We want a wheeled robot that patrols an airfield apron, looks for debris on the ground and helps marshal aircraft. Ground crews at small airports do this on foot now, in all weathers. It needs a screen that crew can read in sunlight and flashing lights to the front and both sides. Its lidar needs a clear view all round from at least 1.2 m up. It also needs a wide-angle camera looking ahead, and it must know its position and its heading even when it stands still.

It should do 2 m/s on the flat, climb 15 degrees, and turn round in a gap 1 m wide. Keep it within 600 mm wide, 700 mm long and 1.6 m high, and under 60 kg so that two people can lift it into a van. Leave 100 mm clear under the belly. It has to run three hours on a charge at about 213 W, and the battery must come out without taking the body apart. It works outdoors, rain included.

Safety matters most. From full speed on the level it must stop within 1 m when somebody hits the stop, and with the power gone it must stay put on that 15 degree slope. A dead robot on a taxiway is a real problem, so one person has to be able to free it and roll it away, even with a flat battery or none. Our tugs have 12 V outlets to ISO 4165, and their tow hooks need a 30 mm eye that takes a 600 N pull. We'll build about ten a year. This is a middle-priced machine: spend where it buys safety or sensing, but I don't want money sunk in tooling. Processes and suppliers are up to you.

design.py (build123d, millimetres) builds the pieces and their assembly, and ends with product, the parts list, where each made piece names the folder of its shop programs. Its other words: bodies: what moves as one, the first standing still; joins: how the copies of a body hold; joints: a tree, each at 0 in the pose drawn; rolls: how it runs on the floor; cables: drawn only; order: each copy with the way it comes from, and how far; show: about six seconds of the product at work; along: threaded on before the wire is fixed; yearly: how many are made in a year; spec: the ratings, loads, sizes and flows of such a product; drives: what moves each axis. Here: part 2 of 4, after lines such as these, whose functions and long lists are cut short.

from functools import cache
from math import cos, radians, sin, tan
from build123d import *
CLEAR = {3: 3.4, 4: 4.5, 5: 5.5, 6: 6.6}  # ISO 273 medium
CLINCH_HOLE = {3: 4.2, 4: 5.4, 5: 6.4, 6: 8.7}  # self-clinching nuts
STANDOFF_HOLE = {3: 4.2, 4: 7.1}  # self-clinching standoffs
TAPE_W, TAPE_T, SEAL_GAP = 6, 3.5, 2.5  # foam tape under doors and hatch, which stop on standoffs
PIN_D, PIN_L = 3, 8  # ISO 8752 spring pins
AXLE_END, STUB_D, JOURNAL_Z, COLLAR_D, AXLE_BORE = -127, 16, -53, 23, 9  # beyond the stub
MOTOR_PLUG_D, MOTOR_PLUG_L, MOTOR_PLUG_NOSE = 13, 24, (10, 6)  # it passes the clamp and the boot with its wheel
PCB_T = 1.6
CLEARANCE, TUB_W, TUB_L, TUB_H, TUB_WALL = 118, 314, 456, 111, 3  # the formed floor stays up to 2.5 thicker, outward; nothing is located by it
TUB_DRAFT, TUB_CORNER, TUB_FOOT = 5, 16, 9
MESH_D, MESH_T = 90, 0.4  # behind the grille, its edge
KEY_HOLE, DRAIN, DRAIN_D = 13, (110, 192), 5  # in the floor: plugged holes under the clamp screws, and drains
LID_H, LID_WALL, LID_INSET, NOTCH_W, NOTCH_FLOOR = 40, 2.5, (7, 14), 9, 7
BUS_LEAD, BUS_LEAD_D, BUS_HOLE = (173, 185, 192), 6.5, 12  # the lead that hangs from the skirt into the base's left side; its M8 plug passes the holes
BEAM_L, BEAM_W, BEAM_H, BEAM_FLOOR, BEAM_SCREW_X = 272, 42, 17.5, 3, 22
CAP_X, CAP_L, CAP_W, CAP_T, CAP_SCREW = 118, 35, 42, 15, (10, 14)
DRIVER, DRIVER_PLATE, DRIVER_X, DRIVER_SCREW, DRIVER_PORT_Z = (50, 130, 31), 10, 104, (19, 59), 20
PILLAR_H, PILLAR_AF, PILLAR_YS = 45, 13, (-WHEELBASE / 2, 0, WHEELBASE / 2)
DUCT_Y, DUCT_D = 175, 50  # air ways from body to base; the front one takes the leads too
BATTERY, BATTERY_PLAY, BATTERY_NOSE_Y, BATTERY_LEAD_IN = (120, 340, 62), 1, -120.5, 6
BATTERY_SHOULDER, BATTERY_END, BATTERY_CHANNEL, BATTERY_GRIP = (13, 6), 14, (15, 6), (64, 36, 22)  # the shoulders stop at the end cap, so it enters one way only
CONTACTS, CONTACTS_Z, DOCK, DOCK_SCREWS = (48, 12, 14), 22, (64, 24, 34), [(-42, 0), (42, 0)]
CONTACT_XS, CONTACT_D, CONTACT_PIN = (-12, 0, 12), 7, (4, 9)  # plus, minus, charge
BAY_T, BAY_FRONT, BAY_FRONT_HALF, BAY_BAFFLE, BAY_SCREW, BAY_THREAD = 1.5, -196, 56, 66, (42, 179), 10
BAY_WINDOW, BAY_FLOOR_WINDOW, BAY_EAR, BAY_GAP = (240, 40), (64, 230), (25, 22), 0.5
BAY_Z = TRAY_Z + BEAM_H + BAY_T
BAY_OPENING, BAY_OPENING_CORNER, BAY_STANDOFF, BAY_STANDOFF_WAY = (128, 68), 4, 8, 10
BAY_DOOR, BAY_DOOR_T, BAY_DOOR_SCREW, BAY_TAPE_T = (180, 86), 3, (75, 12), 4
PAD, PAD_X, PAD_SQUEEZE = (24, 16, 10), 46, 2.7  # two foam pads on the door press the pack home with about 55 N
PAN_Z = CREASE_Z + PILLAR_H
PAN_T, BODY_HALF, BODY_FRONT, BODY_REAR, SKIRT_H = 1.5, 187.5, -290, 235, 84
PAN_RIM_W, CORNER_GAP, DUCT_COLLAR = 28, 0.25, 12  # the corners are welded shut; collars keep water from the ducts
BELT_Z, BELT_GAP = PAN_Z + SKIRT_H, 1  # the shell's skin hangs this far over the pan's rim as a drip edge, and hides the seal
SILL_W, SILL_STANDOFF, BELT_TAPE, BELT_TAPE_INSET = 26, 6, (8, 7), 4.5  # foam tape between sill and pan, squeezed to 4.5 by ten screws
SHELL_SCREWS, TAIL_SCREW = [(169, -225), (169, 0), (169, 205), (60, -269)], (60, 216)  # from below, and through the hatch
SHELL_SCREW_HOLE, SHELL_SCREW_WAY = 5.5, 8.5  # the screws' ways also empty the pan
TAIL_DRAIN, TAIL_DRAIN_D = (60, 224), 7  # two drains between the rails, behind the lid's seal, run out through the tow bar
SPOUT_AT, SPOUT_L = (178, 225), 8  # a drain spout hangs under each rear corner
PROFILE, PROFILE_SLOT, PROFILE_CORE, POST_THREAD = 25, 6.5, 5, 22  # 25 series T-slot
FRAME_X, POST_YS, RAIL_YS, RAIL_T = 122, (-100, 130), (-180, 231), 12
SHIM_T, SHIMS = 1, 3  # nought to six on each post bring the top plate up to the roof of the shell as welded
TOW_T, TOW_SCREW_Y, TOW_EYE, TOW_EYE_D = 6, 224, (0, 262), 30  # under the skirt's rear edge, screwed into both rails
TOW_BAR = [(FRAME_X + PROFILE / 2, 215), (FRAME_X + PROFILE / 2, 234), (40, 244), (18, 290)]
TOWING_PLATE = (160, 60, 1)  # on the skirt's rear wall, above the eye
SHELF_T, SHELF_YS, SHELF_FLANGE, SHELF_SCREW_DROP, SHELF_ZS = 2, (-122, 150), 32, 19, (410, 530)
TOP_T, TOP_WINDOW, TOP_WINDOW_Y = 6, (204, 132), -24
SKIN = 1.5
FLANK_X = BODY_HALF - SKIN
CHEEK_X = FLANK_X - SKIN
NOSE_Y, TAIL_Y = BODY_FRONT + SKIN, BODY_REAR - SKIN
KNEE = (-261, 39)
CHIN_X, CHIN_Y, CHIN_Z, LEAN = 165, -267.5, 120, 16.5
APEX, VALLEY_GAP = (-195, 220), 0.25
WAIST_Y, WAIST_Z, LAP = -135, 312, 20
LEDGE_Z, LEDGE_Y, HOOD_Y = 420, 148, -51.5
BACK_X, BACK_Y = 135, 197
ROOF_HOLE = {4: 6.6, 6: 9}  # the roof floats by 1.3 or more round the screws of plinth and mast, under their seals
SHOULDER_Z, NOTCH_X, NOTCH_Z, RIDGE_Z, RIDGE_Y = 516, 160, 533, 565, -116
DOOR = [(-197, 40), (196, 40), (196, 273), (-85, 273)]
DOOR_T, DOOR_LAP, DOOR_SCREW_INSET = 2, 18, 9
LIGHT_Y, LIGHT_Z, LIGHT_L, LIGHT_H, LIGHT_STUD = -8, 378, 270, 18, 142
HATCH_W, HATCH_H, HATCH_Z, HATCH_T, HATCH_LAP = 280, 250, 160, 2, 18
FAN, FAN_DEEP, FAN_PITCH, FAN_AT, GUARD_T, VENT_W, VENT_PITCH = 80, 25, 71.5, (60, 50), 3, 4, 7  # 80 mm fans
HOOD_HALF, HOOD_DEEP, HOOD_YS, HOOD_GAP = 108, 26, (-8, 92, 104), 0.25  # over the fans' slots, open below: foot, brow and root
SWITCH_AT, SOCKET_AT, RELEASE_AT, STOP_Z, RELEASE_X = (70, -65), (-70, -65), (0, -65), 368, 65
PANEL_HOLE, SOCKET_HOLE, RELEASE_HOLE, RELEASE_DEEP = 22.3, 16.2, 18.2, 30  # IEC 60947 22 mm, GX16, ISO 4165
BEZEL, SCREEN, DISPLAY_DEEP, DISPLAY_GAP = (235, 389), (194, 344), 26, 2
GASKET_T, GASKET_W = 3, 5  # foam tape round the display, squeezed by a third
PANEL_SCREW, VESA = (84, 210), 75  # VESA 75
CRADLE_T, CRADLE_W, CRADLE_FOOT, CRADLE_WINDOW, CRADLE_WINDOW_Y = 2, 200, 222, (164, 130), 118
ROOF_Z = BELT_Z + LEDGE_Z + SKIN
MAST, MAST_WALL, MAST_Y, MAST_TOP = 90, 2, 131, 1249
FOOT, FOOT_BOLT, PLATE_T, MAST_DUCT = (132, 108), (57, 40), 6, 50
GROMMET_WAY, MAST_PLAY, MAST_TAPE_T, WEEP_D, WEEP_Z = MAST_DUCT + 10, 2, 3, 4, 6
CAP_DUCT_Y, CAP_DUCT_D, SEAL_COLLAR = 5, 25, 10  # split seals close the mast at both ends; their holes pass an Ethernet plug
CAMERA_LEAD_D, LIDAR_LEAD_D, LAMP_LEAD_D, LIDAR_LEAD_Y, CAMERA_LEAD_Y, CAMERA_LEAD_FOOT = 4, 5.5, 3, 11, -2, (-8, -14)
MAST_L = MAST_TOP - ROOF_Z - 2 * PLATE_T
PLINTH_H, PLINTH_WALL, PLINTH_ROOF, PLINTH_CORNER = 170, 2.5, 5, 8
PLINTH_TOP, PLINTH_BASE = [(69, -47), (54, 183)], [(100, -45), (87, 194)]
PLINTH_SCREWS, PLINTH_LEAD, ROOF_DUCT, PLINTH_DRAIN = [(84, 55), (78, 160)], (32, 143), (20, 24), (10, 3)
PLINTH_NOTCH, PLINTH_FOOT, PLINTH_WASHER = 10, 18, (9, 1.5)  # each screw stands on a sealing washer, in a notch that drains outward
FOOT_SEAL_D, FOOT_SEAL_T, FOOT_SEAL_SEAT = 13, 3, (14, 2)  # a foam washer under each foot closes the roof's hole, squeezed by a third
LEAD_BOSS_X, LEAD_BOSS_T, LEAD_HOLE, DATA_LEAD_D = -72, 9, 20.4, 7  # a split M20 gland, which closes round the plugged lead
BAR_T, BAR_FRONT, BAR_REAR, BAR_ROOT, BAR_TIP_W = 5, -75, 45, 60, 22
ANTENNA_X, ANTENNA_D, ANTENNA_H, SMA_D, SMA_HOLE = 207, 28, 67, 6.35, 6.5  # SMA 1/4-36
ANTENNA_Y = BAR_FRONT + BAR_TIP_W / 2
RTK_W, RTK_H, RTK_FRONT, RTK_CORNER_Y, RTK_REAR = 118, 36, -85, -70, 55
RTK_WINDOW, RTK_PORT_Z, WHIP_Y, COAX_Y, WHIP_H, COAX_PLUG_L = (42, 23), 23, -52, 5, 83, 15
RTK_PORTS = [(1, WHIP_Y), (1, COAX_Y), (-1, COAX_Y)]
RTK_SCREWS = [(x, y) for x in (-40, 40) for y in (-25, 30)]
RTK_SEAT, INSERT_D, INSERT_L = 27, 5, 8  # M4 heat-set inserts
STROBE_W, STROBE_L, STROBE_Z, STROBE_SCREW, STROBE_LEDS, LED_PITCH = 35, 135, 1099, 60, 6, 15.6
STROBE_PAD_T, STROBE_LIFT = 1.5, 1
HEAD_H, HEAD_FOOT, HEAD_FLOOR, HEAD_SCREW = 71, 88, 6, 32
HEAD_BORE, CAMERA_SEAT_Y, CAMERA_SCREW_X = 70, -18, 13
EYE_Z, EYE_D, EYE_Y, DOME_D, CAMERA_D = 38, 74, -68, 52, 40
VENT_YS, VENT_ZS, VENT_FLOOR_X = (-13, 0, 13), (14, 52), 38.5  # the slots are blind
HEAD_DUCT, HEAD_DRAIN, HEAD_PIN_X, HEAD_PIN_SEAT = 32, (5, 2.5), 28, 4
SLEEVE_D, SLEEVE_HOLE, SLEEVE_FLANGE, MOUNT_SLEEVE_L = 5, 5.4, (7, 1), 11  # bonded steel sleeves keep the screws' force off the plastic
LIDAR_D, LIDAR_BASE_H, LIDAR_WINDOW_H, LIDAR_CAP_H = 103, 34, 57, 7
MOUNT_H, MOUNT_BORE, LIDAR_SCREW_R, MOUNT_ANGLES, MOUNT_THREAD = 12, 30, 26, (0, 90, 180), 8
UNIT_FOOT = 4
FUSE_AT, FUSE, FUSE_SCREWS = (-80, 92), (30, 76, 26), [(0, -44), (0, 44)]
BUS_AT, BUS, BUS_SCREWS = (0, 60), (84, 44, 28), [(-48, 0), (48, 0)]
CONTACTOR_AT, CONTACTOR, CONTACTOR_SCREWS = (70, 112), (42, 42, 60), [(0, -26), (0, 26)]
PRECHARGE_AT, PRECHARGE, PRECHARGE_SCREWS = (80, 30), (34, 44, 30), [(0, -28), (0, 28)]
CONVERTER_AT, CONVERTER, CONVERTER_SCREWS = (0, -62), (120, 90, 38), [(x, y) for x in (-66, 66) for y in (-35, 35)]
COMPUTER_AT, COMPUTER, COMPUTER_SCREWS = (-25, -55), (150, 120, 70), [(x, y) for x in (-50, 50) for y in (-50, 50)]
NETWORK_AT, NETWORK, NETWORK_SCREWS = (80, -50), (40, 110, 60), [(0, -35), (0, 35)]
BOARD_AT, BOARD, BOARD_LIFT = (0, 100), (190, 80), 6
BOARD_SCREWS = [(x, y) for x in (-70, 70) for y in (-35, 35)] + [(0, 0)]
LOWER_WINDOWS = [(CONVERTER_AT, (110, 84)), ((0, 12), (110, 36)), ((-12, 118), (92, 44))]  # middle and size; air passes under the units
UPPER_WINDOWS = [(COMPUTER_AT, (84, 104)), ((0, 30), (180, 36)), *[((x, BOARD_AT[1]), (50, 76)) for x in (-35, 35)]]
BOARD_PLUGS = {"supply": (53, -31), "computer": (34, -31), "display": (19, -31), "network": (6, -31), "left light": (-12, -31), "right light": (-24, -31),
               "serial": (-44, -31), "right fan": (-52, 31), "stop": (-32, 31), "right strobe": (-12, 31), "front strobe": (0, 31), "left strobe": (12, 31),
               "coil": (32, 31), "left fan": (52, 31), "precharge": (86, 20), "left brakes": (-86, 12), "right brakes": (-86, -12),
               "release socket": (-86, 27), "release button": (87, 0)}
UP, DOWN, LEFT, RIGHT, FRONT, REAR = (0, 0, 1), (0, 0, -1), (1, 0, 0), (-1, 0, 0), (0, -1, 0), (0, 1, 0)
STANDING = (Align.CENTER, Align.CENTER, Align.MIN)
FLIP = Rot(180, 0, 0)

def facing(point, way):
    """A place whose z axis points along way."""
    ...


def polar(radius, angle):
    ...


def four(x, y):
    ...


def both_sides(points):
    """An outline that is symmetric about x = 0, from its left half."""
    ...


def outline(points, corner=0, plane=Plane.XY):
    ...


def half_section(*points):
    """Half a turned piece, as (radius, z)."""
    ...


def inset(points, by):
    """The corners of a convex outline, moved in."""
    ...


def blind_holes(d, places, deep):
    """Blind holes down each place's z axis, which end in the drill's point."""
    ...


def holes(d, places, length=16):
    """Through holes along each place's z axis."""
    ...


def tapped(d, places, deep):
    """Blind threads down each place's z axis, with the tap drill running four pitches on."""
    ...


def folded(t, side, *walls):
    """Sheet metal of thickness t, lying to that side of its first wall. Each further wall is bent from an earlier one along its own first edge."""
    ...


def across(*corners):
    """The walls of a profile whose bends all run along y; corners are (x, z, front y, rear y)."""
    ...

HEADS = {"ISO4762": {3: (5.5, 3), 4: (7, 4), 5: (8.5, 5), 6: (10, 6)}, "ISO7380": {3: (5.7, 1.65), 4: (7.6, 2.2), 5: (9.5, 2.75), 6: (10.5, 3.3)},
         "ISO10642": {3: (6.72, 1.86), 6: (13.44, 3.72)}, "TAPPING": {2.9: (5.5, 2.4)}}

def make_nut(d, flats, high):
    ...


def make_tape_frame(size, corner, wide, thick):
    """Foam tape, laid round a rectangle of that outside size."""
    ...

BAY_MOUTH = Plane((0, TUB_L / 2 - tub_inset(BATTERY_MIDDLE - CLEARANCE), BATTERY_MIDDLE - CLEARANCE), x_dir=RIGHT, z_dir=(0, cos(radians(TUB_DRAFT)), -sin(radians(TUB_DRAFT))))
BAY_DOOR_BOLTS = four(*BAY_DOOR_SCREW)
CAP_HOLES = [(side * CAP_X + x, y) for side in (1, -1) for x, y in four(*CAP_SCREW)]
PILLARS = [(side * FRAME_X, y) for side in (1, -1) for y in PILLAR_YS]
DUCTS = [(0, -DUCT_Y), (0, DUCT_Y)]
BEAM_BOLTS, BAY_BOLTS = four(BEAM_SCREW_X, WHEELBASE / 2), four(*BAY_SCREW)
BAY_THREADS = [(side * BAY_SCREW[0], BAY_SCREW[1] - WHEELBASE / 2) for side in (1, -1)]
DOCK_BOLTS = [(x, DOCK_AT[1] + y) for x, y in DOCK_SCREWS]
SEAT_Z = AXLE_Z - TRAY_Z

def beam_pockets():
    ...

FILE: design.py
def make_axle_beam():
    with BuildPart() as beam:
        Box(BEAM_L, BEAM_W, BEAM_H, align=STANDING)
        with BuildSketch(Plane.XY.offset(BEAM_FLOOR)):
            add(beam_pockets())
        extrude(amount=BEAM_H, mode=Mode.SUBTRACT)
        with BuildSketch(Plane.YZ):
            SlotCenterPoint((0, SEAT_Z + STUB_D), (0, SEAT_Z), STUB_D)
        extrude(amount=BEAM_L, both=True, mode=Mode.SUBTRACT)
        holes(CLEAR[6], CAP_HOLES, 3 * BEAM_H)
        holes(CLEAR[5], [(side * BEAM_SCREW_X, 0) for side in (1, -1)])
        tapped(5, [(*p, BEAM_H) for p in BAY_THREADS], BAY_THREAD)
    return beam.part


def make_axle_cap():
    """Lies in the axle's flat, between its shoulders, and stands 1 clear of the beam, so that its screws squeeze the axle.
    They are driven from under the tub: backed off four turns and pushed up, they lift the cap and let the wheel out."""
    with BuildPart() as cap:
        Box(CAP_L, CAP_W, CAP_T, align=STANDING)
        holes(6, four(*CAP_SCREW), 3 * CAP_T)
    return cap.part


EAR = Pos(0, 0, CLEARANCE - BAY_Z) * Location(BAY_MOUTH.offset(-TUB_WALL - BAY_GAP))
BAY_DOOR_Z = BAY_STANDOFF - BAY_T


def ear_y(z):
    return EAR.position.Y + (z - EAR.position.Z) * tan(radians(TUB_DRAFT))


def make_battery_bay():
    """z = 0 is its floor. Lips ride over the pack's shoulders, ears take the door's screws, and the front wall stops spray from the grille.
    With the pack out, a hand reaches the motor plugs through the side windows."""
    half, top, nose = BATTERY[0] / 2 + BATTERY_PLAY, BATTERY[2] - BATTERY_SHOULDER[1] + BATTERY_PLAY, BATTERY_NOSE_Y
    lip_end, low, high = nose + BATTERY[1] - BATTERY_END - 5, EAR.position.Z - BAY_EAR[1], EAR.position.Z + BAY_EAR[1]
    floor = both_sides([(BAY_FRONT_HALF, BAY_FRONT, 0), (BAY_FRONT_HALF, nose, 0), (half, nose, 0), (half, ear_y(0) - 2 * BAY_T, 0)])
    baffle = [(-BAY_FRONT_HALF, BAY_FRONT, 0), (BAY_FRONT_HALF, BAY_FRONT, 0), (BAY_FRONT_HALF, BAY_FRONT, BAY_BAFFLE), (-BAY_FRONT_HALF, BAY_FRONT, BAY_BAFFLE)]
    side = [[(half, nose, 0), (half, ear_y(0), 0), (half, ear_y(top), top), (half, nose, top)],
            *across((half, top, nose, lip_end), (half - BATTERY_SHOULDER[0], top, nose, lip_end)),
            [(half, ear_y(low), low), (half, ear_y(high), high), (half + BAY_EAR[0], ear_y(high), high), (half + BAY_EAR[0], ear_y(low), low)]]
    with BuildPart() as bay:
        add(folded(BAY_T, DOWN, floor, baffle, *side, *[[(-x, y, z) for x, y, z in wall] for wall in side]))
        with BuildSketch(Plane.YZ):
            with Locations((nose + BATTERY_END + BAY_WINDOW[0] / 2, top / 2)):
                RectangleRounded(*BAY_WINDOW, 10)
        extrude(amount=BATTERY[0], both=True, mode=Mode.SUBTRACT)
        with BuildSketch():
            with Locations((0, nose + BATTERY_END + BAY_WINDOW[0] / 2)):
                RectangleRounded(*BAY_FLOOR_WINDOW, 10)
        extrude(amount=-BAY_T, mode=Mode.SUBTRACT)
        holes(CLEAR[5], BAY_BOLTS)
        holes(CLINCH_HOLE[4], DOCK_BOLTS)
        holes(STANDOFF_HOLE[4], [EAR * Pos(*p) for p in BAY_DOOR_BOLTS])
    return bay.part


def make_battery_door():
    with BuildPart() as door:
        with BuildSketch():
            RectangleRounded(*BAY_DOOR, 8)
        extrude(amount=BAY_DOOR_T)
        holes(CLEAR[4], BAY_DOOR_BOLTS)
    return door.part


def make_battery_pad():
    with BuildPart() as pad:
        Box(*PAD, align=STANDING)
    return pad.part


def make_battery():
    """y = 0 is its nose, which has the sunk contacts; the end cap has the grip. Channels underneath clear the bay's screws."""
    wide, long, high = BATTERY
    from_nose = (Align.CENTER, Align.MIN, Align.MIN)
    with BuildPart() as pack:
        Box(*BATTERY, align=from_nose)
        chamfer(pack.faces().sort_by(Axis.Y)[0].edges(), BATTERY_LEAD_IN)
        with Locations(*[(side * wide / 2, 0, high - BATTERY_SHOULDER[1]) for side in (1, -1)]):
            Box(2 * BATTERY_SHOULDER[0], long - BATTERY_END, BATTERY_SHOULDER[1], align=from_nose, mode=Mode.SUBTRACT)
        with GridLocations(2 * BAY_SCREW[0], 0, 2, 1):
            Box(BATTERY_CHANNEL[0], long, BATTERY_CHANNEL[1], align=from_nose, mode=Mode.SUBTRACT)
        with Locations((0, 0, CONTACTS_Z)):
            Box(CONTACTS[0] + 0.4, 2 * CONTACTS[1] + 2, CONTACTS[2] + 0.4, mode=Mode.SUBTRACT)
        with Locations(*[facing((x, CONTACTS[1] + 1, CONTACTS_Z), FRONT) for x in CONTACT_XS]):
            Cylinder(CONTACT_PIN[0] / 2, CONTACT_PIN[1], align=STANDING)
        with BuildSketch(Plane.XZ.offset(-long)):
            with Locations((0, high / 2)):
                RectangleRounded(*BATTERY_GRIP[:2], 8)
        extrude(amount=BATTERY_GRIP[2], mode=Mode.SUBTRACT)
        with Locations((0, long - 4, high / 2)):
            Box(8, 8, BATTERY_GRIP[1])
    return pack.part


def make_battery_socket():
    """Its tongue floats by 1.5, and finds the pack's contacts by its taper."""
    with BuildPart() as socket:
        Box(*DOCK, align=STANDING)
        with Locations((0, DOCK[1] / 2, CONTACTS_Z)):
            Box(*CONTACTS, align=(Align.CENTER, Align.MIN, Align.CENTER))
        chamfer(socket.faces().sort_by(Axis.Y)[-1].edges(), 3)
        holes(CONTACT_D, [facing((x, 0, CONTACTS_Z), REAR) for x in CONTACT_XS], 3 * DOCK[1])
        foot_flange(DOCK_SCREWS)
    return socket.part


def make_battery_contact():
    """z = 0 is the crimp; the pack's pin enters the other end."""
    with BuildPart() as contact:
        Cylinder(CONTACT_D / 2, DOCK[1] + CONTACTS[1], align=STANDING)
        with Locations((0, 0, DOCK[1] + CONTACTS[1])):
            Hole(CONTACT_PIN[0] / 2, CONTACT_PIN[1])
    return contact.part


def make_motor_driver():
    """Heat plate and board; transistors, capacitors and terminals stand on it."""
    with BuildPart() as driver:
        Box(*DRIVER[:2], DRIVER_PLATE, align=STANDING)
        with Locations((0, -42), (0, 42)):
            with GridLocations(34, 11, 2, 2):
                Box(10, 9, 16, align=STANDING)
            Cylinder(8, 30, align=STANDING)
        with Locations((0, 6 - DRIVER[1] / 2), (0, DRIVER[1] / 2 - 6)):
            Box(22, 12, 27, align=STANDING)
        with Locations((0, -20), (0, 14)):
            Box(26, 20, DRIVER[2], align=STANDING)
        holes(MOTOR_PLUG_NOSE[0], [facing((0, end * DRIVER[1] / 2, DRIVER_PORT_Z), REAR) for end in (1, -1)], 2 * MOTOR_PLUG_NOSE[1])
        holes(CLEAR[3], four(*DRIVER_SCREW), 20)
    return driver.part


# ======== Skirt pan and frame
SHELL_BOLTS, TAIL_BOLTS, TOW_BOLTS = both_sides(SHELL_SCREWS), both_sides([TAIL_SCREW]), both_sides([(FRAME_X, TOW_SCREW_Y)])
SPOUTS, TAIL_DRAINS = both_sides([SPOUT_AT]), both_sides([TAIL_DRAIN])
RIM_Z = BELT_Z - BELT_GAP
POSTS = [(side * FRAME_X, y) for side in (1, -1) for y in POST_YS]
POST_Z = PAN_Z + PAN_T + RAIL_T
TOP_Z = BELT_Z + LEDGE_Z - TOP_T
POST_L = TOP_Z - SHIMS * SHIM_T - POST_Z
MAST_BOLTS = [(x, MAST_Y + y) for x, y in four(*FOOT_BOLT)]
PLINTH_BOLTS = both_sides(PLINTH_SCREWS)


PAN_X, PAN_YS = BODY_HALF - PAN_T, (BODY_FRONT + PAN_T, BODY_REAR - PAN_T)


def make_skirt_pan():
    top, ends = RIM_Z - PAN_Z, (PAN_YS[0] + CORNER_GAP, PAN_YS[1] - CORNER_GAP)
    floor = both_sides([(PAN_X, y, PAN_T) for y in PAN_YS])
    end_walls = [[(-BODY_HALF, y, PAN_T), (BODY_HALF, y, PAN_T), (BODY_HALF, y, top), (-BODY_HALF, y, top)] for y in PAN_YS]
    sides = [wall for x in (PAN_X, -PAN_X) for wall in across((x, PAN_T, *ends), (x, top, *ends))]
    with BuildPart() as pan:
        add(folded(PAN_T, DOWN, floor, *end_walls, *sides))
        holes(CLEAR[6], PILLARS + POSTS + TOW_BOLTS)
        holes(DUCT_D, DUCTS)
        holes(BUS_HOLE, [BUS_LEAD[:2]])
        holes(SHELL_SCREW_WAY, SHELL_BOLTS)
        holes(TAIL_DRAIN_D, TAIL_DRAINS)
        holes(DRAIN_D, SPOUTS)
    return pan.part


def belt_ring(ys, wide):
    """A flat frame between the inner faces of the body's sides."""
    with BuildSketch() as ring:
        with Locations((0, sum(ys) / 2)):
            Rectangle(2 * PAN_X, ys[1] - ys[0])
            RectangleRounded(2 * (PAN_X - wide), ys[1] - ys[0] - 2 * wide, 12, mode=Mode.SUBTRACT)
    return ring.sketch


def make_pan_rim():
    """Welded in flush with the pan's walls, face down on the table: a level seat for the belt seal."""
    with BuildPart() as rim:
        extrude(belt_ring(PAN_YS, PAN_RIM_W), PAN_T)
        holes(SHELL_SCREW_HOLE, SHELL_BOLTS)
        holes(STANDOFF_HOLE[4], TAIL_BOLTS)
    return rim.part


def make_drain_spout():
    """z = 0 is the pan's underside; its upper lip is pushed through the hole."""
    bore, neck, lip = DRAIN_D / 2 - 1, DRAIN_D / 2, DRAIN_D / 2 + 0.7
    with BuildPart() as spout:
        revolve(half_section((bore, -SPOUT_L), (neck, -SPOUT_L), (neck, -1), (lip, -1), (lip, 0), (neck, 0), (neck, PAN_T), (lip, PAN_T), (neck, PAN_T + 1), (bore, PAN_T + 1)), Axis.Z)
    return spout.part


def make_tow_bar():
    """Takes a hook or strap, so low that a pull drags even braked wheels before it tips the robot; it also lifts the rear end."""
    with BuildPart() as bar:
        extrude(outline(both_sides(TOW_BAR), 6), TOW_T)
        holes(TOW_EYE_D, [TOW_EYE])
        holes(CLEAR[6], TOW_BOLTS)
        holes(TAIL_DRAIN_D, TAIL_DRAINS)
    return bar.part


def make_towing_plate():
    """Drawn without its print; y = 0 is the skirt's outer face."""
    wide, high, thick = TOWING_PLATE
    with BuildPart() as plate:
        with BuildSketch(Plane.XZ):
            RectangleRounded(wide, high, 4)
        extrude(amount=-thick)
    return plate.part


PROFILE_QUARTER = [(PROFILE_SLOT / 2, 12.5), (PROFILE_SLOT / 2, 10.3), (7.3, 10.3), (7.3, 8.8), (3.5, 5)]
PROFILE_OUTLINE = [tuple(Vector(p).rotate(Axis.Z, -90 * k))[:2] for k in range(4)
                   for p in [(-12.5, 11.7), (-11.7, 12.5), *[(-x, y) for x, y in PROFILE_QUARTER], *PROFILE_QUARTER[::-1]]]


def make_post():
    with BuildPart() as post:
        with BuildSketch():
            add(outline(PROFILE_OUTLINE[::-1]))
            Circle(PROFILE_CORE / 2, mode=Mode.SUBTRACT)
        extrude(amount=POST_L)
        holes(6, [(0, 0, 0), (0, 0, POST_L)], 2 * POST_THREAD)
    return post.part


def make_post_shim():
    with BuildPart() as shim:
        with BuildSketch():
            RectangleRounded(PROFILE, PROFILE, 2)
        extrude(amount=SHIM_T)
        Hole(CLEAR[6] / 2)
    return shim.part


RAIL_HOLES = [(0, y) for y in (*PILLAR_YS, *POST_YS)]


def make_rail():
    with BuildPart() as rail:
        with Locations((0, sum(RAIL_YS) / 2)):
            Box(PROFILE, RAIL_YS[1] - RAIL_YS[0], RAIL_T, align=STANDING)
        holes(CLEAR[6], RAIL_HOLES, 3 * RAIL_T)
        holes(6, [(0, TOW_SCREW_Y)], 3 * RAIL_T)
    return rail.part


def screws_of(*units):
    return [(at[0] + x, at[1] + y) for at, screws in units for x, y in screws]


LOWER_BOLTS = screws_of((FUSE_AT, FUSE_SCREWS), (BUS_AT, BUS_SCREWS), (CONTACTOR_AT, CONTACTOR_SCREWS), (PRECHARGE_AT, PRECHARGE_SCREWS), (CONVERTER_AT, CONVERTER_SCREWS))
UPPER_BOLTS = screws_of((COMPUTER_AT, COMPUTER_SCREWS), (NETWORK_AT, NETWORK_SCREWS))
BOARD_BOLTS = screws_of((BOARD_AT, BOARD_SCREWS))
SHELF_X = FRAME_X - PROFILE / 2


def make_shelf(d, bolts, windows, standoffs=()):
    corners = [(SHELF_X, 0, *SHELF_YS), (SHELF_X, -SHELF_FLANGE, *SHELF_YS)]
    other = [(-x, *rest) for x, *rest in corners]
    with BuildPart() as shelf:
        add(folded(SHELF_T, DOWN, *across(other[0], *corners), *across(*other)))
        holes(CLEAR[5], [facing((side * SHELF_X, y, -SHELF_SCREW_DROP), LEFT) for side in (1, -1) for y in POST_YS])
        with BuildSketch():
            for middle, size in windows:
                with Locations(middle):
                    RectangleRounded(*size, 12)
        extrude(amount=-SHELF_T, mode=Mode.SUBTRACT)
        holes(d, bolts)
        if standoffs:
            holes(STANDOFF_HOLE[3], standoffs)
    return shelf.part


def make_power_shelf():
    return make_shelf(CLINCH_HOLE[4], LOWER_BOLTS, LOWER_WINDOWS)


def make_computer_shelf():
    return make_shelf(CLEAR[4], UPPER_BOLTS, UPPER_WINDOWS, BOARD_BOLTS)


def make_top_plate(drilled=True):
    edge, front = FRAME_X + PROFILE / 2, POST_YS[0] - PROFILE / 2
    with BuildPart() as plate:
        extrude(outline(both_sides([(edge, front), (edge, POST_YS[1] + PROFILE / 2), (FOOT[0] / 2 + 20, MAST_Y + FOOT[1] / 2)]), 6), TOP_T)
        with BuildSketch():
            with Locations((0, TOP_WINDOW_Y)):
                RectangleRounded(*TOP_WINDOW, 15)
        extrude(amount=TOP_T, mode=Mode.SUBTRACT)
        holes(GROMMET_WAY, [(0, MAST_Y)])
        holes(CLINCH_HOLE[6], MAST_BOLTS)
        if drilled:
            holes(4, PLINTH_BOLTS)
            with Locations(*[(*p, TOP_T) for p in POSTS]):
                CounterSinkHole(CLEAR[6] / 2, HEADS["ISO10642"][6][0] / 2, counter_sink_angle=90)
    return plate.part


def make_power_board():
    with BuildPart() as board:
        with BuildSketch():
            RectangleRounded(*BOARD, 3)
        extrude(amount=PCB_T)
        holes(3.2, BOARD_SCREWS)
    return board.part


def foot_threads(screws):
    tapped(4, [Pos(*p) * FLIP for p in screws], 8)


def foot_flange(screws):
    """A flat foot that runs out to through holes."""
    Box(*[2 * max(values) + 12 for values in zip(*screws)], UNIT_FOOT, align=STANDING)
    holes(CLEAR[4], screws, 2 * UNIT_FOOT)


def make_fuse_holder():
    with BuildPart() as holder:
        Box(*FUSE[:2], 16, align=STANDING)
        Box(FUSE[0] - 6, 34, FUSE[2], align=STANDING)
        with Locations((0, -24), (0, 24)):
            Cylinder(5, FUSE[2], align=STANDING)
        foot_flange(FUSE_SCREWS)
    return holder.part


def make_bus_block():
    with BuildPart() as block:
        Box(*BUS[:2], 16, align=STANDING)
        Box(BUS[0], 3, BUS[2], align=STANDING)
        with GridLocations(20, 22, 4, 2):
            Cylinder(4.5, BUS[2], align=STANDING)
        foot_flange(BUS_SCREWS)
    return block.part


def make_contactor():
    with BuildPart() as contactor:
        Cylinder(CONTACTOR[0] / 2, CONTACTOR[2] - 8, align=STANDING)
        with Locations((-10, 0), (10, 0), (0, -14)):
            Cylinder(5, CONTACTOR[2], align=STANDING)
        foot_flange(CONTACTOR_SCREWS)
    return contactor.part


def make_precharge_relay():
    with BuildPart() as relay:
        Box(*PRECHARGE[:2], PRECHARGE[2] - 6, align=STANDING)
        with Locations((-9, 12), (9, 12), (0, -12)):
            Cylinder(4, PRECHARGE[2], align=STANDING)
        foot_flange(PRECHARGE_SCREWS)
    return relay.part


def make_finned_box(size, screws, fixing):
    with BuildPart() as box:
        Box(*size, align=STANDING)
        fillet(box.edges().filter_by(Axis.Z), 4)
        with Locations((0, 0, size[2])):
            with GridLocations(10, 0, int(size[0] / 10) - 2, 1):
                Box(6, size[1], 20, mode=Mode.SUBTRACT)
        fixing(screws)
    return box.part


def make_network_switch():
    with BuildPart() as switch:
        Box(*NETWORK[:2], NETWORK[2] - 2, align=STANDING)
        with GridLocations(0, 25, 1, 4):
            Box(16, 15, NETWORK[2], align=STANDING)
        foot_threads(NETWORK_SCREWS)
    return switch.part


# ======== Shell
def front_y(z):
    return CHIN_Y + (z - CHIN_Z) * tan(radians(LEAN))


PANEL_Z = (CHIN_Z + RIDGE_Z) / 2
PANEL = Plane((0, front_y(PANEL_Z), PANEL_Z), x_dir=LEFT, z_dir=(0, -cos(radians(LEAN)), sin(radians(LEAN))))
PANEL_BOLTS = [(x * PANEL_SCREW[0], y * PANEL_SCREW[1]) for y in (-1, 1) for x in (-1, 0, 1)]
CHIN, SHOULDER = (CHIN_X, CHIN_Y, CHIN_Z), (CHEEK_X, front_y(SHOULDER_Z), SHOULDER_Z)
DOOR_CORNERS, DOORWAY = inset(DOOR, DOOR_SCREW_INSET), inset(DOOR, DOOR_LAP)
DOOR_BOLTS = DOOR_CORNERS + [((a[0] + b[0]) / 2, (a[1] + b[1]) / 2) for a, b in zip(DOOR_CORNERS, DOOR_CORNERS[1:] + DOOR_CORNERS[:1])]
LIGHT_STUDS = [(LIGHT_Y + side * LIGHT_STUD, LIGHT_Z) for side in (-1, 1)]
HATCH = Plane((0, BODY_REAR, HATCH_Z), x_dir=RIGHT, z_dir=REAR)
HATCH_BOLTS = [(side * (HATCH_W - HATCH_LAP) / 2, level * (HATCH_H - HATCH_LAP) / 2) for side in (-1, 0, 1) for level in (-1, 0, 1) if side or level]
FANS = [(side * FAN_AT[0], FAN_AT[1]) for side in (-1, 1)]
FAN_BOLTS = screws_of(*[(at, four(FAN_PITCH / 2, FAN_PITCH / 2)) for at in FANS])
GUSSET_CORNERS = [Vector(FLANK_X, *KNEE), Vector(CHEEK_X, *APEX), Vector(CHIN)]


def gusset_plane(side):
    """On the gusset's inner face; on the right side the piece is turned over, so on its outer face."""
    knee, apex, chin = [Vector(side * p.X, p.Y, p.Z) for p in GUSSET_CORNERS]
    plane = Plane(knee, x_dir=apex - knee, z_dir=(apex - knee).cross(chin - knee))
    return plane if side > 0 else plane.offset(-SKIN)


SILL_Z = SILL_STANDOFF - SKIN - BELT_GAP
SILL_FRONT = NOSE_Y + (KNEE[0] - NOSE_Y) * (SILL_Z + SKIN) / KNEE[1]
BELT_SEAL_YS = (SILL_FRONT + 1, BODY_REAR - BELT_TAPE_INSET)


def make_sill(drilled=True):
    """One flat ring inside the foot of the skin. Clamped on the welding table, it keeps the shell square and its sealing face level; it is drilled after welding."""
    with BuildPart() as sill:
        extrude(belt_ring((SILL_FRONT, TAIL_Y), SILL_W), SKIN)
        if drilled:
            holes(STANDOFF_HOLE[4], SHELL_BOLTS)
            holes(SHELL_SCREW_HOLE, TAIL_BOLTS)
    return sill.part


def make_belt_seal():
    with BuildPart() as seal:
        with Locations((0, sum(BELT_SEAL_YS) / 2)):
            add(make_tape_frame((2 * (BODY_HALF - BELT_TAPE_INSET), BELT_SEAL_YS[1] - BELT_SEAL_YS[0]), 12, *BELT_TAPE))
    return seal.part


def make_nose():
    foot, knee = (FLANK_X, NOSE_Y, 0), (FLANK_X, *KNEE)
    with BuildPart() as nose:
        add(folded(SKIN, FRONT, both_sides([knee, CHIN]), [knee, (-FLANK_X, *KNEE), (-FLANK_X, NOSE_Y, 0), foot]))
    return nose.part


def make_front_panel():
    edge = [(CHIN_X, CHIN_Z), (CHEEK_X, SHOULDER_Z), (NOTCH_X, NOTCH_Z), (NOTCH_X, RIDGE_Z)]
    with BuildPart() as panel:
        with BuildSketch():
            Polygon(*both_sides([(x, (z - PANEL_Z) / cos(radians(LEAN))) for x, z in edge]), align=None)
            RectangleRounded(*[size + 2 * DISPLAY_GAP for size in BEZEL], 2 + DISPLAY_GAP, mode=Mode.SUBTRACT)
        extrude(amount=SKIN)
        holes(CLEAR[4], PANEL_BOLTS)
    return panel.part


def make_gusset():
    """Its upper edge lies in a valley with the cheek, and stands back to clear it."""
    knee, apex, chin = [gusset_plane(1).to_local_coords(p) for p in GUSSET_CORNERS]
    short = 1 - VALLEY_GAP / Edge.make_line(chin * 2 - apex, apex).distance_to(knee)
    with BuildPart() as gusset:
        extrude(outline([tuple(p * short)[:2] for p in (knee, apex, chin)], 0.5), SKIN)
    return gusset.part

def make_left_flank():
    edge = [(NOSE_Y, 0), (TAIL_Y, 0), (TAIL_Y, WAIST_Z), (WAIST_Y, WAIST_Z), APEX, KNEE]
    with BuildPart() as flank:
        extrude(outline(edge, plane=Plane.YZ.offset(FLANK_X)), SKIN)
        extrude(outline(DOORWAY, 12, Plane.YZ.offset(FLANK_X)), 2 * SKIN, both=True, mode=Mode.SUBTRACT)
        holes(STANDOFF_HOLE[3], [facing((FLANK_X, *p), LEFT) for p in DOOR_BOLTS])
    return flank.part


def make_right_flank():
    with BuildPart() as flank:
        add(mirror(make_left_flank(), Plane.YZ, mode=Mode.PRIVATE))
    return flank.part


def make_left_cheek():
    """Laps inside the flank; its long front facet turns in to the front panel."""
    foot, ledge = WAIST_Z - LAP, WAIST_Z + SKIN
    edge = [APEX, (APEX[0] + LAP, APEX[1]), (WAIST_Y + LAP / 2, foot), (LEDGE_Y, foot), (LEDGE_Y, LEDGE_Z), (HOOD_Y, LEDGE_Z), (HOOD_Y, SHOULDER_Z), SHOULDER[1:]]
    corner = [(CHEEK_X, LEDGE_Y, ledge), (CHEEK_X, LEDGE_Y, LEDGE_Z), (BACK_X, BACK_Y, LEDGE_Z), (BACK_X, BACK_Y, ledge)]
    with BuildPart() as cheek:
        add(folded(SKIN, LEFT, [(CHEEK_X, *p) for p in edge], [(CHEEK_X, *APEX), SHOULDER, CHIN], corner))
        with BuildSketch(Plane.YZ.offset(CHEEK_X)):
            with Locations((LIGHT_Y, LIGHT_Z)):
                RectangleRounded(LIGHT_L + 1, LIGHT_H + 1, 2)
        extrude(amount=2 * SKIN, both=True, mode=Mode.SUBTRACT)
        holes(3, [facing((CHEEK_X, *p), LEFT) for p in LIGHT_STUDS])
    return cheek.part


def make_right_cheek():
    with BuildPart() as cheek:
        add(mirror(make_left_cheek(), Plane.YZ, mode=Mode.PRIVATE))
    return cheek.part


def make_roof():
    side = [(NOTCH_X, RIDGE_Z, front_y(RIDGE_Z), RIDGE_Y), (NOTCH_X, NOTCH_Z, front_y(NOTCH_Z), HOOD_Y), (CHEEK_X, SHOULDER_Z, front_y(SHOULDER_Z), HOOD_Y)]
    other = [(-x, *rest) for x, *rest in side]
    with BuildPart() as roof:
        add(folded(SKIN, UP, *across(other[0], *side), *across(*other)))
    return roof.part


def make_back(drilled=True):
    """Hood slope, hood wall, ledge and rear wall in one strip. The screw holes are drilled after welding, from the sill's holes."""
    ledge = both_sides([(CHEEK_X, HOOD_Y, LEDGE_Z), (CHEEK_X, LEDGE_Y, LEDGE_Z), (BACK_X, BACK_Y, LEDGE_Z)])
    wall = both_sides([(CHEEK_X, HOOD_Y, LEDGE_Z), (CHEEK_X, HOOD_Y, SHOULDER_Z - 1), (NOTCH_X - 1, HOOD_Y, NOTCH_Z - 1), (NOTCH_X - 1, HOOD_Y, NOTCH_Z)])
    slope = both_sides([(NOTCH_X, HOOD_Y, NOTCH_Z), (NOTCH_X, RIDGE_Y, RIDGE_Z)])
    rear = both_sides([(BACK_X, BACK_Y, LEDGE_Z), (BACK_X, BACK_Y, WAIST_Z + SKIN)])
    with BuildPart() as back:
        add(folded(SKIN, UP, ledge, *[[w[-1], *w[:-1]] for w in (wall, slope, rear)]))
        if drilled:
            holes(ROOF_HOLE[6], [(*p, LEDGE_Z) for p in MAST_BOLTS])
            holes(ROOF_HOLE[4], [(*p, LEDGE_Z) for p in PLINTH_BOLTS])
        holes(GROMMET_WAY, [(0, MAST_Y, LEDGE_Z)])
        holes(ROOF_DUCT[1], [(0, ROOF_DUCT[0], LEDGE_Z)])
        holes(PANEL_HOLE, [facing((x, BACK_Y, STOP_Z), REAR) for x in (0, RELEASE_X)])
    return back.part


def make_tail():
    """Rear wall with the hatch's opening, and the ledge round the middle storey's rear."""
    ledge = both_sides([(FLANK_X, TAIL_Y, WAIST_Z), (FLANK_X, LEDGE_Y + 0.5, WAIST_Z), (CHEEK_X - 7, LEDGE_Y + 0.5, WAIST_Z), (BACK_X - 2, BACK_Y - 5, WAIST_Z)])
    with BuildPart() as tail:
        add(folded(SKIN, REAR, both_sides([(FLANK_X, TAIL_Y, 0), (FLANK_X, TAIL_Y, WAIST_Z)]), [ledge[-1], *ledge[:-1]]))
        with BuildSketch(HATCH):
            RectangleRounded(HATCH_W - 2 * HATCH_LAP, HATCH_H - 2 * HATCH_LAP, 12)
        extrude(amount=-2 * SKIN, mode=Mode.SUBTRACT)
        holes(STANDOFF_HOLE[4], [HATCH * Pos(*p) for p in HATCH_BOLTS])
    return tail.part


def make_left_door(drilled=True):
    with BuildPart() as door:
        extrude(outline(DOOR, 4, Plane.YZ), DOOR_T)
        if drilled:
            with Locations(*[facing((DOOR_T, *p), LEFT) for p in DOOR_BOLTS]):
                CounterSinkHole(CLEAR[3] / 2, HEADS["ISO10642"][3][0] / 2, counter_sink_angle=90)
    return door.part


def make_right_door(drilled=True):
    with BuildPart() as door:
        add(mirror(make_left_door(drilled), Plane.YZ, mode=Mode.PRIVATE))
    return door.part


def make_door_seal():
    with BuildPart() as seal:
        with BuildSketch(Plane.YZ):
            add(outline(DOOR, 4))
            add(outline(inset(DOOR, TAPE_W), 1), mode=Mode.SUBTRACT)
        extrude(amount=TAPE_T)
    return seal.part


def make_rain_hood():
    """z = 0 is the hatch's outer face."""
    foot, brow, root = HOOD_YS
    front = both_sides([(HOOD_HALF, foot, HOOD_DEEP), (HOOD_HALF, brow, HOOD_DEEP)])
    top = [(-HOOD_HALF, brow, HOOD_DEEP), (HOOD_HALF, brow, HOOD_DEEP), (HOOD_HALF, root, 0), (-HOOD_HALF, root, 0)]
    cheeks = [[(x, foot, HOOD_DEEP), (x, brow - HOOD_GAP, HOOD_DEEP), (x, root - HOOD_GAP, 0), (x, foot, 0)] for x in (HOOD_HALF, -HOOD_HALF)]
    with BuildPart() as hood:
        add(folded(SKIN, UP, front, top, *cheeks))
    return hood.part


def make_hatch():
    with BuildPart() as hatch:
        with BuildSketch():
            RectangleRounded(HATCH_W, HATCH_H, 8)
            for row in range(-4, 5):
                with Locations(*[(x, y + row * VENT_PITCH) for x, y in FANS]):
                    SlotOverall(round(2 * ((FAN / 2 - 3) ** 2 - (row * VENT_PITCH) ** 2) ** 0.5), VENT_W, mode=Mode.SUBTRACT)
        extrude(amount=HATCH_T)
        holes(CLEAR[4], HATCH_BOLTS)
        holes(CLINCH_HOLE[4], FAN_BOLTS)
        holes(PANEL_HOLE, [SWITCH_AT])
        holes(SOCKET_HOLE, [SOCKET_AT])
        holes(RELEASE_HOLE, [RELEASE_AT])
    return hatch.part


def make_display_cradle():
    """In the front panel's frame, turned a quarter: its length lies along x."""
    ends, leg = (-CRADLE_W / 2, CRADLE_W / 2), BEZEL[1] / 2 + GASKET_T + 1
    side = [(leg, -DISPLAY_DEEP, *ends), (leg, 0, *ends), (CRADLE_FOOT, 0, *ends)]
    other = [(-x, *rest) for x, *rest in side]
    with BuildPart() as cradle:
        add(folded(CRADLE_T, DOWN, *across(other[0], *side), *across(*other)))
        with BuildSketch(Plane.XY.offset(-DISPLAY_DEEP)):
            with GridLocations(2 * CRADLE_WINDOW_Y, 0, 2, 1):
                RectangleRounded(*CRADLE_WINDOW[::-1], 12)
        extrude(amount=-CRADLE_T, mode=Mode.SUBTRACT)
        holes(CLEAR[4], [(*p, -DISPLAY_DEEP) for p in four(VESA / 2, VESA / 2)])
        holes(CLINCH_HOLE[4], [p[::-1] for p in PANEL_BOLTS])
    return cradle.part


def make_display():
    with BuildPart() as display:
        with BuildSketch(Plane.XY.offset(SKIN)):
            RectangleRounded(*BEZEL, 2)
        extrude(amount=-SKIN - DISPLAY_DEEP)
        with Locations((0, 0, -1)):
            Box(*[size + 2 for size in SCREEN], 2 * SKIN, align=STANDING, mode=Mode.SUBTRACT)
        tapped(4, [Pos(*p, -DISPLAY_DEEP) * FLIP for p in four(VESA / 2, VESA / 2)], 8)
    return display.part


def make_display_gasket():
    with BuildPart() as gasket:
        with BuildSketch(Plane.XY.offset(SKIN)):
            RectangleRounded(*[size + 2 * GASKET_T for size in BEZEL], 2 + GASKET_T)
            RectangleRounded(*BEZEL, 2, mode=Mode.SUBTRACT)
        extrude(amount=-GASKET_W)
    return gasket.part


def make_screen():
    with BuildPart() as screen:
        Box(*SCREEN, 2)
    return screen.part


def make_light_bar():
    """z = 0 is the cheek's inner face."""
    with BuildPart() as bar:
        with BuildSketch():
            RectangleRounded(2 * LIGHT_STUD + 10, LIGHT_H + 8, 3)
        extrude(amount=-3)
        with BuildSketch(Plane.XY.offset(-9)):
            RectangleRounded(LIGHT_L, LIGHT_H, 2)
        extrude(amount=9 + SKIN + 1.5)
        holes(CLEAR[3], [(-LIGHT_STUD, 0), (LIGHT_STUD, 0)])
    return bar.part


def make_fan():
    with BuildPart() as fan:
        with BuildSketch():
            RectangleRounded(FAN, FAN, 4)
            Circle(FAN / 2 - 2, mode=Mode.SUBTRACT)
        extrude(amount=-FAN_DEEP)
        with Locations((0, 0, -FAN_DEEP)):
            Cylinder(15, FAN_DEEP - 2, align=STANDING)
            Box(FAN - 2, 4, 2, align=STANDING)
        with PolarLocations(25, 7):
            with Locations((0, 0, -FAN_DEEP / 2)):
                Box(22, 16, 1.2, rotation=(40, 0, 0))
        holes(4.4, four(FAN_PITCH / 2, FAN_PITCH / 2), 3 * FAN_DEEP)
    return fan.part


def make_fan_guard():
    """Its filter mesh is drawn as a plain disc"""
    with BuildPart() as guard:
        with BuildSketch():
            RectangleRounded(FAN, FAN, 4)
            for r in range(FAN // 2 - 2, 10, -6):
                Circle(r, mode=Mode.SUBTRACT)
                Circle(r - 4)
            with PolarLocations(0, 2, angular_range=180):
                Rectangle(FAN - 2, 2)
        extrude(amount=-GUARD_T)
        with Locations((0, 0, -GUARD_T)):
            Cylinder(FAN / 2 - 1, MESH_T, align=STANDING)
        holes(CLEAR[4], four(FAN_PITCH / 2, FAN_PITCH / 2))
    return guard.part


def make_main_switch():
    """z = 0 is the hatch's inner face."""
    with BuildPart() as switch:
        revolve(half_section((0, -36), (22, -36), (22, 0), (11, 0), (11, 10), (4, 10), (4, 22), (0, 22)), Axis.Z)
        with Locations((-12, 0, -44), (12, 0, -44)):
            Cylinder(4, 8, align=STANDING)
    return switch.part


def make_switch_knob():
    with BuildPart() as knob:
        Cylinder(16, 6, align=STANDING)
        with BuildSketch():
            SlotOverall(46, 13)
        extrude(amount=18)
        Cylinder(3.97, 12, align=STANDING, mode=Mode.SUBTRACT)
    return knob.part


def make_stop_button():
    with BuildPart() as button:
        revolve(half_section((0, -32), (10, -32), (10, -14), (11, -14), (11, 0), (15, 0), (15, 8), (9, 8), (9, 16), (20, 18), (20, 25), (14, 29), (0, 30)), Axis.Z)
    return button.part


def make_release_button():
    """Its cap lies sunk in a guard ring."""
    with BuildPart() as button:
        revolve(half_section((0, -32), (10, -32), (10, -14), (11, -14), (11, 0), (15, 0), (15, 8), (11, 8), (11, 6), (0, 6)), Axis.Z)
    return button.part


def make_charge_socket():
    with BuildPart() as socket:
        revolve(half_section((0, -20), (6, -20), (6, -12), (8, -12), (8, 0), (10, 0), (10, 2), (9, 2), (9, 12), (0, 12)), Axis.Z)
    return socket.part


def make_release_socket():
    """ISO 4165, drawn with its sprung lid shut; z = 0 is the hatch's outer face."""
    with BuildPart() as socket:
        revolve(half_section((0, -RELEASE_DEEP), (7, -RELEASE_DEEP), (7, -16), (9, -16), (9, 0), (14, 0), (14, 4), (12, 4), (12, 6), (14, 6), (14, 9), (12, 11), (0, 11)), Axis.Z)
        with Locations((0, 14, 0)):
            Box(12, 6, 10, align=STANDING)
    return socket.part


# ======== Mast and sensors
STROBE_ANGLES = (0, 90, -90)  # front, left, right
STROBE_FACES = [Rot(0, 0, angle) * Location(Plane((0, -MAST / 2, 0), x_dir=LEFT, z_dir=FRONT)) for angle in STROBE_ANGLES]
STROBE_UP = STROBE_Z - ROOF_Z - PLATE_T
STROBE_PILOT, STROBE_LEAD_D, STROBE_BUSH = 2.3, 12, 4  # the lead's plug and its moulded bush pass the wall
HEAD_BOLTS = four(HEAD_SCREW, HEAD_SCREW)
LIDAR_BOLTS = [polar(LIDAR_SCREW_R, 45 + 90 * k) for k in range(4)]
MOUNT_D = HEAD_BORE - 0.4
MOUNT_SEATS = [facing((*polar(MOUNT_D / 2, angle), HEAD_H - MOUNT_H / 2), (*polar(1, angle), 0)) for angle in MOUNT_ANGLES]
HEAD_PINS = [(side * HEAD_PIN_X, 0) for side in (1, -1)]
WEEP = facing((0, MAST / 2, WEEP_Z), REAR)
CAP_LEADS = [(0, CAMERA_LEAD_Y - CAP_DUCT_Y, CAMERA_LEAD_D), (0, LIDAR_LEAD_Y - CAP_DUCT_Y, LIDAR_LEAD_D)]
FOOT_LEADS = [(*CAMERA_LEAD_FOOT, CAMERA_LEAD_D), (0, LIDAR_LEAD_Y, LIDAR_LEAD_D), *[(BOARD_PLUGS[f"{name} strobe"][0], 0, LAMP_LEAD_D) for name in ("front", "left", "right")]]
LEAD_BOSS = facing((LEAD_BOSS_X, *PLINTH_LEAD), LEFT)


def make_mast():
    with BuildPart() as mast:
        with BuildSketch():
            RectangleRounded(MAST, MAST, MAST_WALL)
            Rectangle(MAST - 2 * MAST_WALL, MAST - 2 * MAST_WALL, mode=Mode.SUBTRACT)
        extrude(amount=MAST_L)
        holes(STROBE_LEAD_D, [face * Pos(0, STROBE_UP) for face in STROBE_FACES])
        holes(STROBE_PILOT, [face * Pos(0, STROBE_UP + side * STROBE_SCREW) for face in STROBE_FACES for side in (-1, 1)])
        holes(WEEP_D, [WEEP])
    return mast.part


def make_mast_foot():
    with BuildPart() as foot:
        with BuildSketch():
            RectangleRounded(*FOOT, 8)
        extrude(amount=PLATE_T)
        holes(MAST_DUCT, [(0, 0)])
        holes(CLEAR[6], four(*FOOT_BOLT))
    return foot.part


def make_mast_cap(drilled=True):
    with BuildPart() as cap:
        with BuildSketch():
            RectangleRounded(MAST, MAST, MAST_WALL)
        extrude(amount=PLATE_T)
        holes(CAP_DUCT_D, [(0, CAP_DUCT_Y)])
        if drilled:
            holes(3, HEAD_BOLTS)
            blind_holes(PIN_D, [(*p, PLATE_T) for p in HEAD_PINS], HEAD_PIN_SEAT)
    return cap.part


def plinth_body(wall=0):
    with BuildPart() as body:
        sections = [(PLINTH_BASE, 0), (PLINTH_TOP, PLINTH_H - (PLINTH_ROOF if wall else 0))]
        loft([outline(inset(both_sides(half), wall) if wall else both_sides(half), PLINTH_CORNER - wall, Plane.XY.offset(z)) for half, z in sections], ruled=True)
    return body.part


def make_plinth():
    """Turned a quarter at the end, so that its length lies along the printer's bed."""
    notches = [(x + PLINTH_FOOT / 2 * (1 if x > 0 else -1), y) for x, y in PLINTH_BOLTS]
    with BuildPart() as room:
        add(plinth_body(PLINTH_WALL))
        with BuildSketch():
            with Locations(*notches):
                Rectangle(2 * PLINTH_FOOT, PLINTH_FOOT)
        extrude(amount=PLINTH_H, mode=Mode.SUBTRACT)
    with BuildPart() as housing:
        add(plinth_body())
        add(room.part, mode=Mode.SUBTRACT)
        with Locations((0, MAST_Y, PLINTH_H)):
            Box(MAST + 2 * MAST_PLAY, MAST + 2 * MAST_PLAY, 4 * PLINTH_ROOF, mode=Mode.SUBTRACT)
        with BuildSketch(Plane.XY.offset(NOTCH_FLOOR)):
            with Locations(*notches):
                Rectangle(PLINTH_FOOT + PLINTH_NOTCH, PLINTH_NOTCH)
        extrude(amount=PLINTH_H, mode=Mode.SUBTRACT)
        holes(CLEAR[4], PLINTH_BOLTS, 3 * NOTCH_FLOOR)
        holes(FOOT_SEAL_SEAT[0], PLINTH_BOLTS, 2 * FOOT_SEAL_SEAT[1])
        with Locations(*[(*p, PLINTH_H - INSERT_L - 2) for p in RTK_SCREWS]):
            Cylinder(INSERT_D + 1, INSERT_L, align=STANDING)
        holes(INSERT_D, [(*p, PLINTH_H) for p in RTK_SCREWS], 3 * INSERT_L)
        with Locations(LEAD_BOSS):
            Cylinder(LEAD_HOLE / 2 + 5, LEAD_BOSS_T, align=STANDING)
        holes(LEAD_HOLE, [LEAD_BOSS], 30)
        with Locations(*[(side * MAST / 2, PLINTH_BASE[1][1]) for side in (1, -1)]):
            Box(PLINTH_DRAIN[0], 4 * PLINTH_WALL, PLINTH_DRAIN[1], align=STANDING, mode=Mode.SUBTRACT)
    with BuildPart() as plinth:
        add(housing.part, rotation=(0, 0, 90))
    return plinth.part


def make_antenna_bar():
    tip = ANTENNA_X + BAR_TIP_W / 2
    with BuildPart() as bar:
        extrude(outline(both_sides([(tip, BAR_FRONT), (tip, BAR_FRONT + BAR_TIP_W), (BAR_ROOT, BAR_REAR)]), 6), BAR_T)
        for side in (1, -1):
            window = [(side * (BAR_ROOT + 15), BAR_FRONT + 12), (side * (ANTENNA_X + 2), BAR_FRONT + 12), (side * (BAR_ROOT + 15), BAR_REAR - 25)]
            extrude(outline(window, 7), 2 * BAR_T, both=True, mode=Mode.SUBTRACT)
        holes(SMA_HOLE, [(side * ANTENNA_X, ANTENNA_Y) for side in (1, -1)])
        holes(CLEAR[4], RTK_SCREWS)
    return bar.part


def rtk_plan():
    half = RTK_W / 2
    with BuildSketch() as plan:
        with BuildLine():
            Polyline((half, RTK_CORNER_Y), (half, RTK_REAR), (-half, RTK_REAR), (-half, RTK_CORNER_Y))
            ThreePointArc((-half, RTK_CORNER_Y), (0, RTK_FRONT), (half, RTK_CORNER_Y))
        make_face()
        fillet(plan.vertices(), 3)
    return plan.sketch


def make_rtk_window():
    with BuildPart() as window:
        with BuildSketch(Plane.XZ.offset(-RTK_FRONT - 5)):
            with Locations((0, RTK_H / 2 + 2)):
                RectangleRounded(*RTK_WINDOW, 6)
        extrude(amount=10)
        extrude(rtk_plan(), RTK_H, mode=Mode.INTERSECT)
        with Locations(facing((0, RTK_FRONT, RTK_H / 2 + 2), FRONT)):
            Cone(4, 7, 4, mode=Mode.SUBTRACT)
    return window.part


def make_rtk_unit():
    with BuildPart() as unit:
        extrude(rtk_plan(), RTK_H)
        with BuildSketch(Plane.XZ.offset(-RTK_FRONT - 5)):
            with Locations((0, RTK_H / 2 + 2)):
                RectangleRounded(*RTK_WINDOW, 6)
        extrude(amount=10, mode=Mode.SUBTRACT)
        with Locations(*[facing((side * RTK_W / 2, y, RTK_PORT_Z), (side, 0, 0)) for side, y in RTK_PORTS]):
            Cylinder(5, 6)
            Cylinder(SMA_D / 2, 10, align=STANDING)
        with Locations(facing((-RTK_W / 2, PLINTH_LEAD[0], RTK_PORT_Z), RIGHT)):
            Cylinder(6, 10, align=STANDING)
        with Locations(*[(*p, RTK_H) for p in RTK_SCREWS]):
            CounterBoreHole(CLEAR[4] / 2, 4, RTK_H - RTK_SEAT)
    return unit.part


def make_data_plug():
    with BuildPart() as plug:
        revolve(half_section((6, 0), (7.5, 0), (7.5, 14), (6.5, 15), (5.5, 46), (0, 46), (0, 10), (6, 10)), Axis.Z)
    return plug.part


def make_gland():
    """z = 0 is the wall's outer face."""
    bore = DATA_LEAD_D / 2
    with BuildPart() as gland:
        revolve(half_section((bore, 15), (10, 15), (10, -8), (11.5, -8), (11.5, -16), (6, -20), (bore, -20)), Axis.Z)
        add(FLIP * make_nut(DATA_LEAD_D, 24, 4))
    return gland.part


def make_whip():
    """The SMA elbow lies along x, with its coupling nut and lock nut; the rod stands up."""
    with BuildPart() as whip:
        with Locations(facing((0, 0, 0), LEFT)):
            Cylinder(3.8, 20, align=STANDING)
            add([make_nut(SMA_D, 9, 7), Pos(0, 0, 11) * make_nut(SMA_D, 10, 5)])
            Cylinder(SMA_D / 2, 7, align=STANDING, mode=Mode.SUBTRACT)
        with Locations((22, 0, 0)):
            Box(10, 10, 11)
            Cone(4.5, 4, WHIP_H, align=STANDING)
    return whip.part


def make_coax_plug():
    with BuildPart() as plug:
        add(make_nut(SMA_D, 8, 7))
        revolve(half_section((0, 7), (3.6, 7), (3.6, 9), (2, 10), (2, COAX_PLUG_L), (0, COAX_PLUG_L)), Axis.Z)
    return plug.part


def make_antenna_jack():
    """z = 0 is the bar's underside."""
    with BuildPart() as jack:
        with BuildSketch():
            RegularPolygon(4.5, 6, major_radius=False)
        extrude(amount=-9)
        Cylinder(SMA_D / 2, BAR_T + 9, align=STANDING)
    return jack.part


def make_antenna():
    r = ANTENNA_D / 2
    with BuildPart() as antenna:
        revolve(half_section((SMA_D / 2, 0), (5, 0), (5, 3), (r + 0.5, 3), (r + 0.5, 20), (r, 21), (r - 0.5, ANTENNA_H + 2), (r - 1.5, ANTENNA_H + 3), (0, ANTENNA_H + 3), (0, 7), (SMA_D / 2, 7)), Axis.Z)
    return antenna.part


def make_strobe():
    with BuildPart() as strobe:
        with BuildSketch():
            RectangleRounded(STROBE_W, STROBE_L, 13)
        extrude(amount=7, taper=10)
        Cylinder(STROBE_BUSH, 2 * STROBE_BUSH)
        with Locations((0, -STROBE_SCREW, 7), (0, STROBE_SCREW, 7)):
            CounterBoreHole(1.6, 3.2, 3)
    return strobe.part


def make_strobe_pad():
    with BuildPart() as pad:
        with BuildSketch():
            RectangleRounded(STROBE_W, STROBE_L, 13)
        extrude(amount=STROBE_PAD_T)
        holes(STROBE_LEAD_D, [(0, 0)])
        holes(3.2, [(0, -STROBE_SCREW), (0, STROBE_SCREW)])
    return pad.part


def make_strobe_lens():
    with BuildPart() as lens:
        with BuildSketch():
            RectangleRounded(STROBE_W - 11, 2 * STROBE_SCREW - 12, 10)
        extrude(amount=2.5, taper=25)
        with Locations((0, 0, 2)):
            with GridLocations(0, LED_PITCH, 1, STROBE_LEDS):
                Cone(6.5, 3.5, 3, align=STANDING)
    return lens.part


def make_camera_head():
    r, neck, eye = LIDAR_D / 2, HEAD_H - 14, Plane((0, 0, EYE_Z), x_dir=LEFT, z_dir=FRONT)
    with BuildPart() as flats:
        with BuildSketch():
            Rectangle(HEAD_FOOT, HEAD_FOOT)
        extrude(amount=HEAD_H, taper=-8.5)
    with BuildPart() as room:
        with Locations((0, 0, HEAD_FLOOR)):
            Cylinder(HEAD_BORE / 2, HEAD_H, align=STANDING)
        with Locations((0, CAMERA_SEAT_Y + 4, 0)):
            Box(HEAD_FOOT, HEAD_FOOT, HEAD_H - MOUNT_H, align=(Align.CENTER, Align.MAX, Align.MIN), mode=Mode.SUBTRACT)
    with BuildPart() as head:
        revolve(half_section((0, 0), (r + 7, 0), (r, neck), (r, HEAD_H), (0, HEAD_H)), Axis.Z)
        add(flats.part, mode=Mode.INTERSECT)
        # Screw pockets, open to front and rear
        with Locations(*[(x, y * 1.4, HEAD_FLOOR) for x, y in HEAD_BOLTS]):
            Box(12, 36, neck - HEAD_FLOOR, align=STANDING, mode=Mode.SUBTRACT)
        with BuildSketch(eye.offset(HEAD_SCREW + 6)):
            Circle(EYE_D / 2)
        extrude(amount=-EYE_Y - HEAD_SCREW - 6)
        chamfer(head.edges().sort_by(Axis.Y)[0], 2.5)
        with Locations((0, 0, HEAD_H)):
            Cylinder(r + 0.5, 10, align=STANDING, mode=Mode.SUBTRACT)
        add(room.part, mode=Mode.SUBTRACT)
        for d, y in ((DOME_D + 1, EYE_Y + 10), (CAMERA_D + 0.6, CAMERA_SEAT_Y), (14, 0)):
            with BuildSketch(eye.offset(-y)):
                Circle(d / 2)
            extrude(amount=-EYE_Y, mode=Mode.SUBTRACT)
        holes(CLEAR[3], [eye * Pos(side * CAMERA_SCREW_X, 0, -CAMERA_SEAT_Y) for side in (1, -1)])
        holes(7, [eye * Pos(side * CAMERA_SCREW_X, 0, -r) for side in (1, -1)], 50)
        with Locations(*[(side * r, y, VENT_ZS[0]) for side in (1, -1) for y in VENT_YS]):
            Box(2 * (r - VENT_FLOOR_X), 6, VENT_ZS[1] - VENT_ZS[0], align=STANDING, mode=Mode.SUBTRACT)
        # What seeps in runs off round the mast's seal, and out to the rear
        holes(HEAD_DUCT, [(0, CAP_DUCT_Y)])
        with GridLocations(HEAD_DUCT / 2, 0, 2, 1):
            Box(HEAD_DRAIN[0], HEAD_FOOT, HEAD_DRAIN[1], align=(Align.CENTER, Align.MIN, Align.MIN), mode=Mode.SUBTRACT)
        holes(SLEEVE_HOLE, HEAD_BOLTS)
        holes(PIN_D + 0.1, HEAD_PINS)
        holes(SLEEVE_FLANGE[0] + 0.5, [(*p, HEAD_H) for p in HEAD_BOLTS], 40)
        holes(7, [(*p, HEAD_H - MOUNT_H) for p in LIDAR_BOLTS], 8)
        holes(SLEEVE_HOLE, MOUNT_SEATS, 30)
        holes(SLEEVE_FLANGE[0] + 0.5, [seat * Pos(0, 0, MOUNT_SLEEVE_L + 8) for seat in MOUNT_SEATS])
    return head.part


def make_camera():
    """Along z from its seat."""
    long = CAMERA_SEAT_Y - EYE_Y
    with BuildPart() as camera:
        revolve(half_section((0, 0), (CAMERA_D / 2, 0), (CAMERA_D / 2, long - 9.5), (DOME_D / 2, long - 9.5), (DOME_D / 2, long - 2), (0, long - 2)), Axis.Z)
        tapped(3, [Pos(side * CAMERA_SCREW_X) * FLIP for side in (1, -1)], 6)
    return camera.part
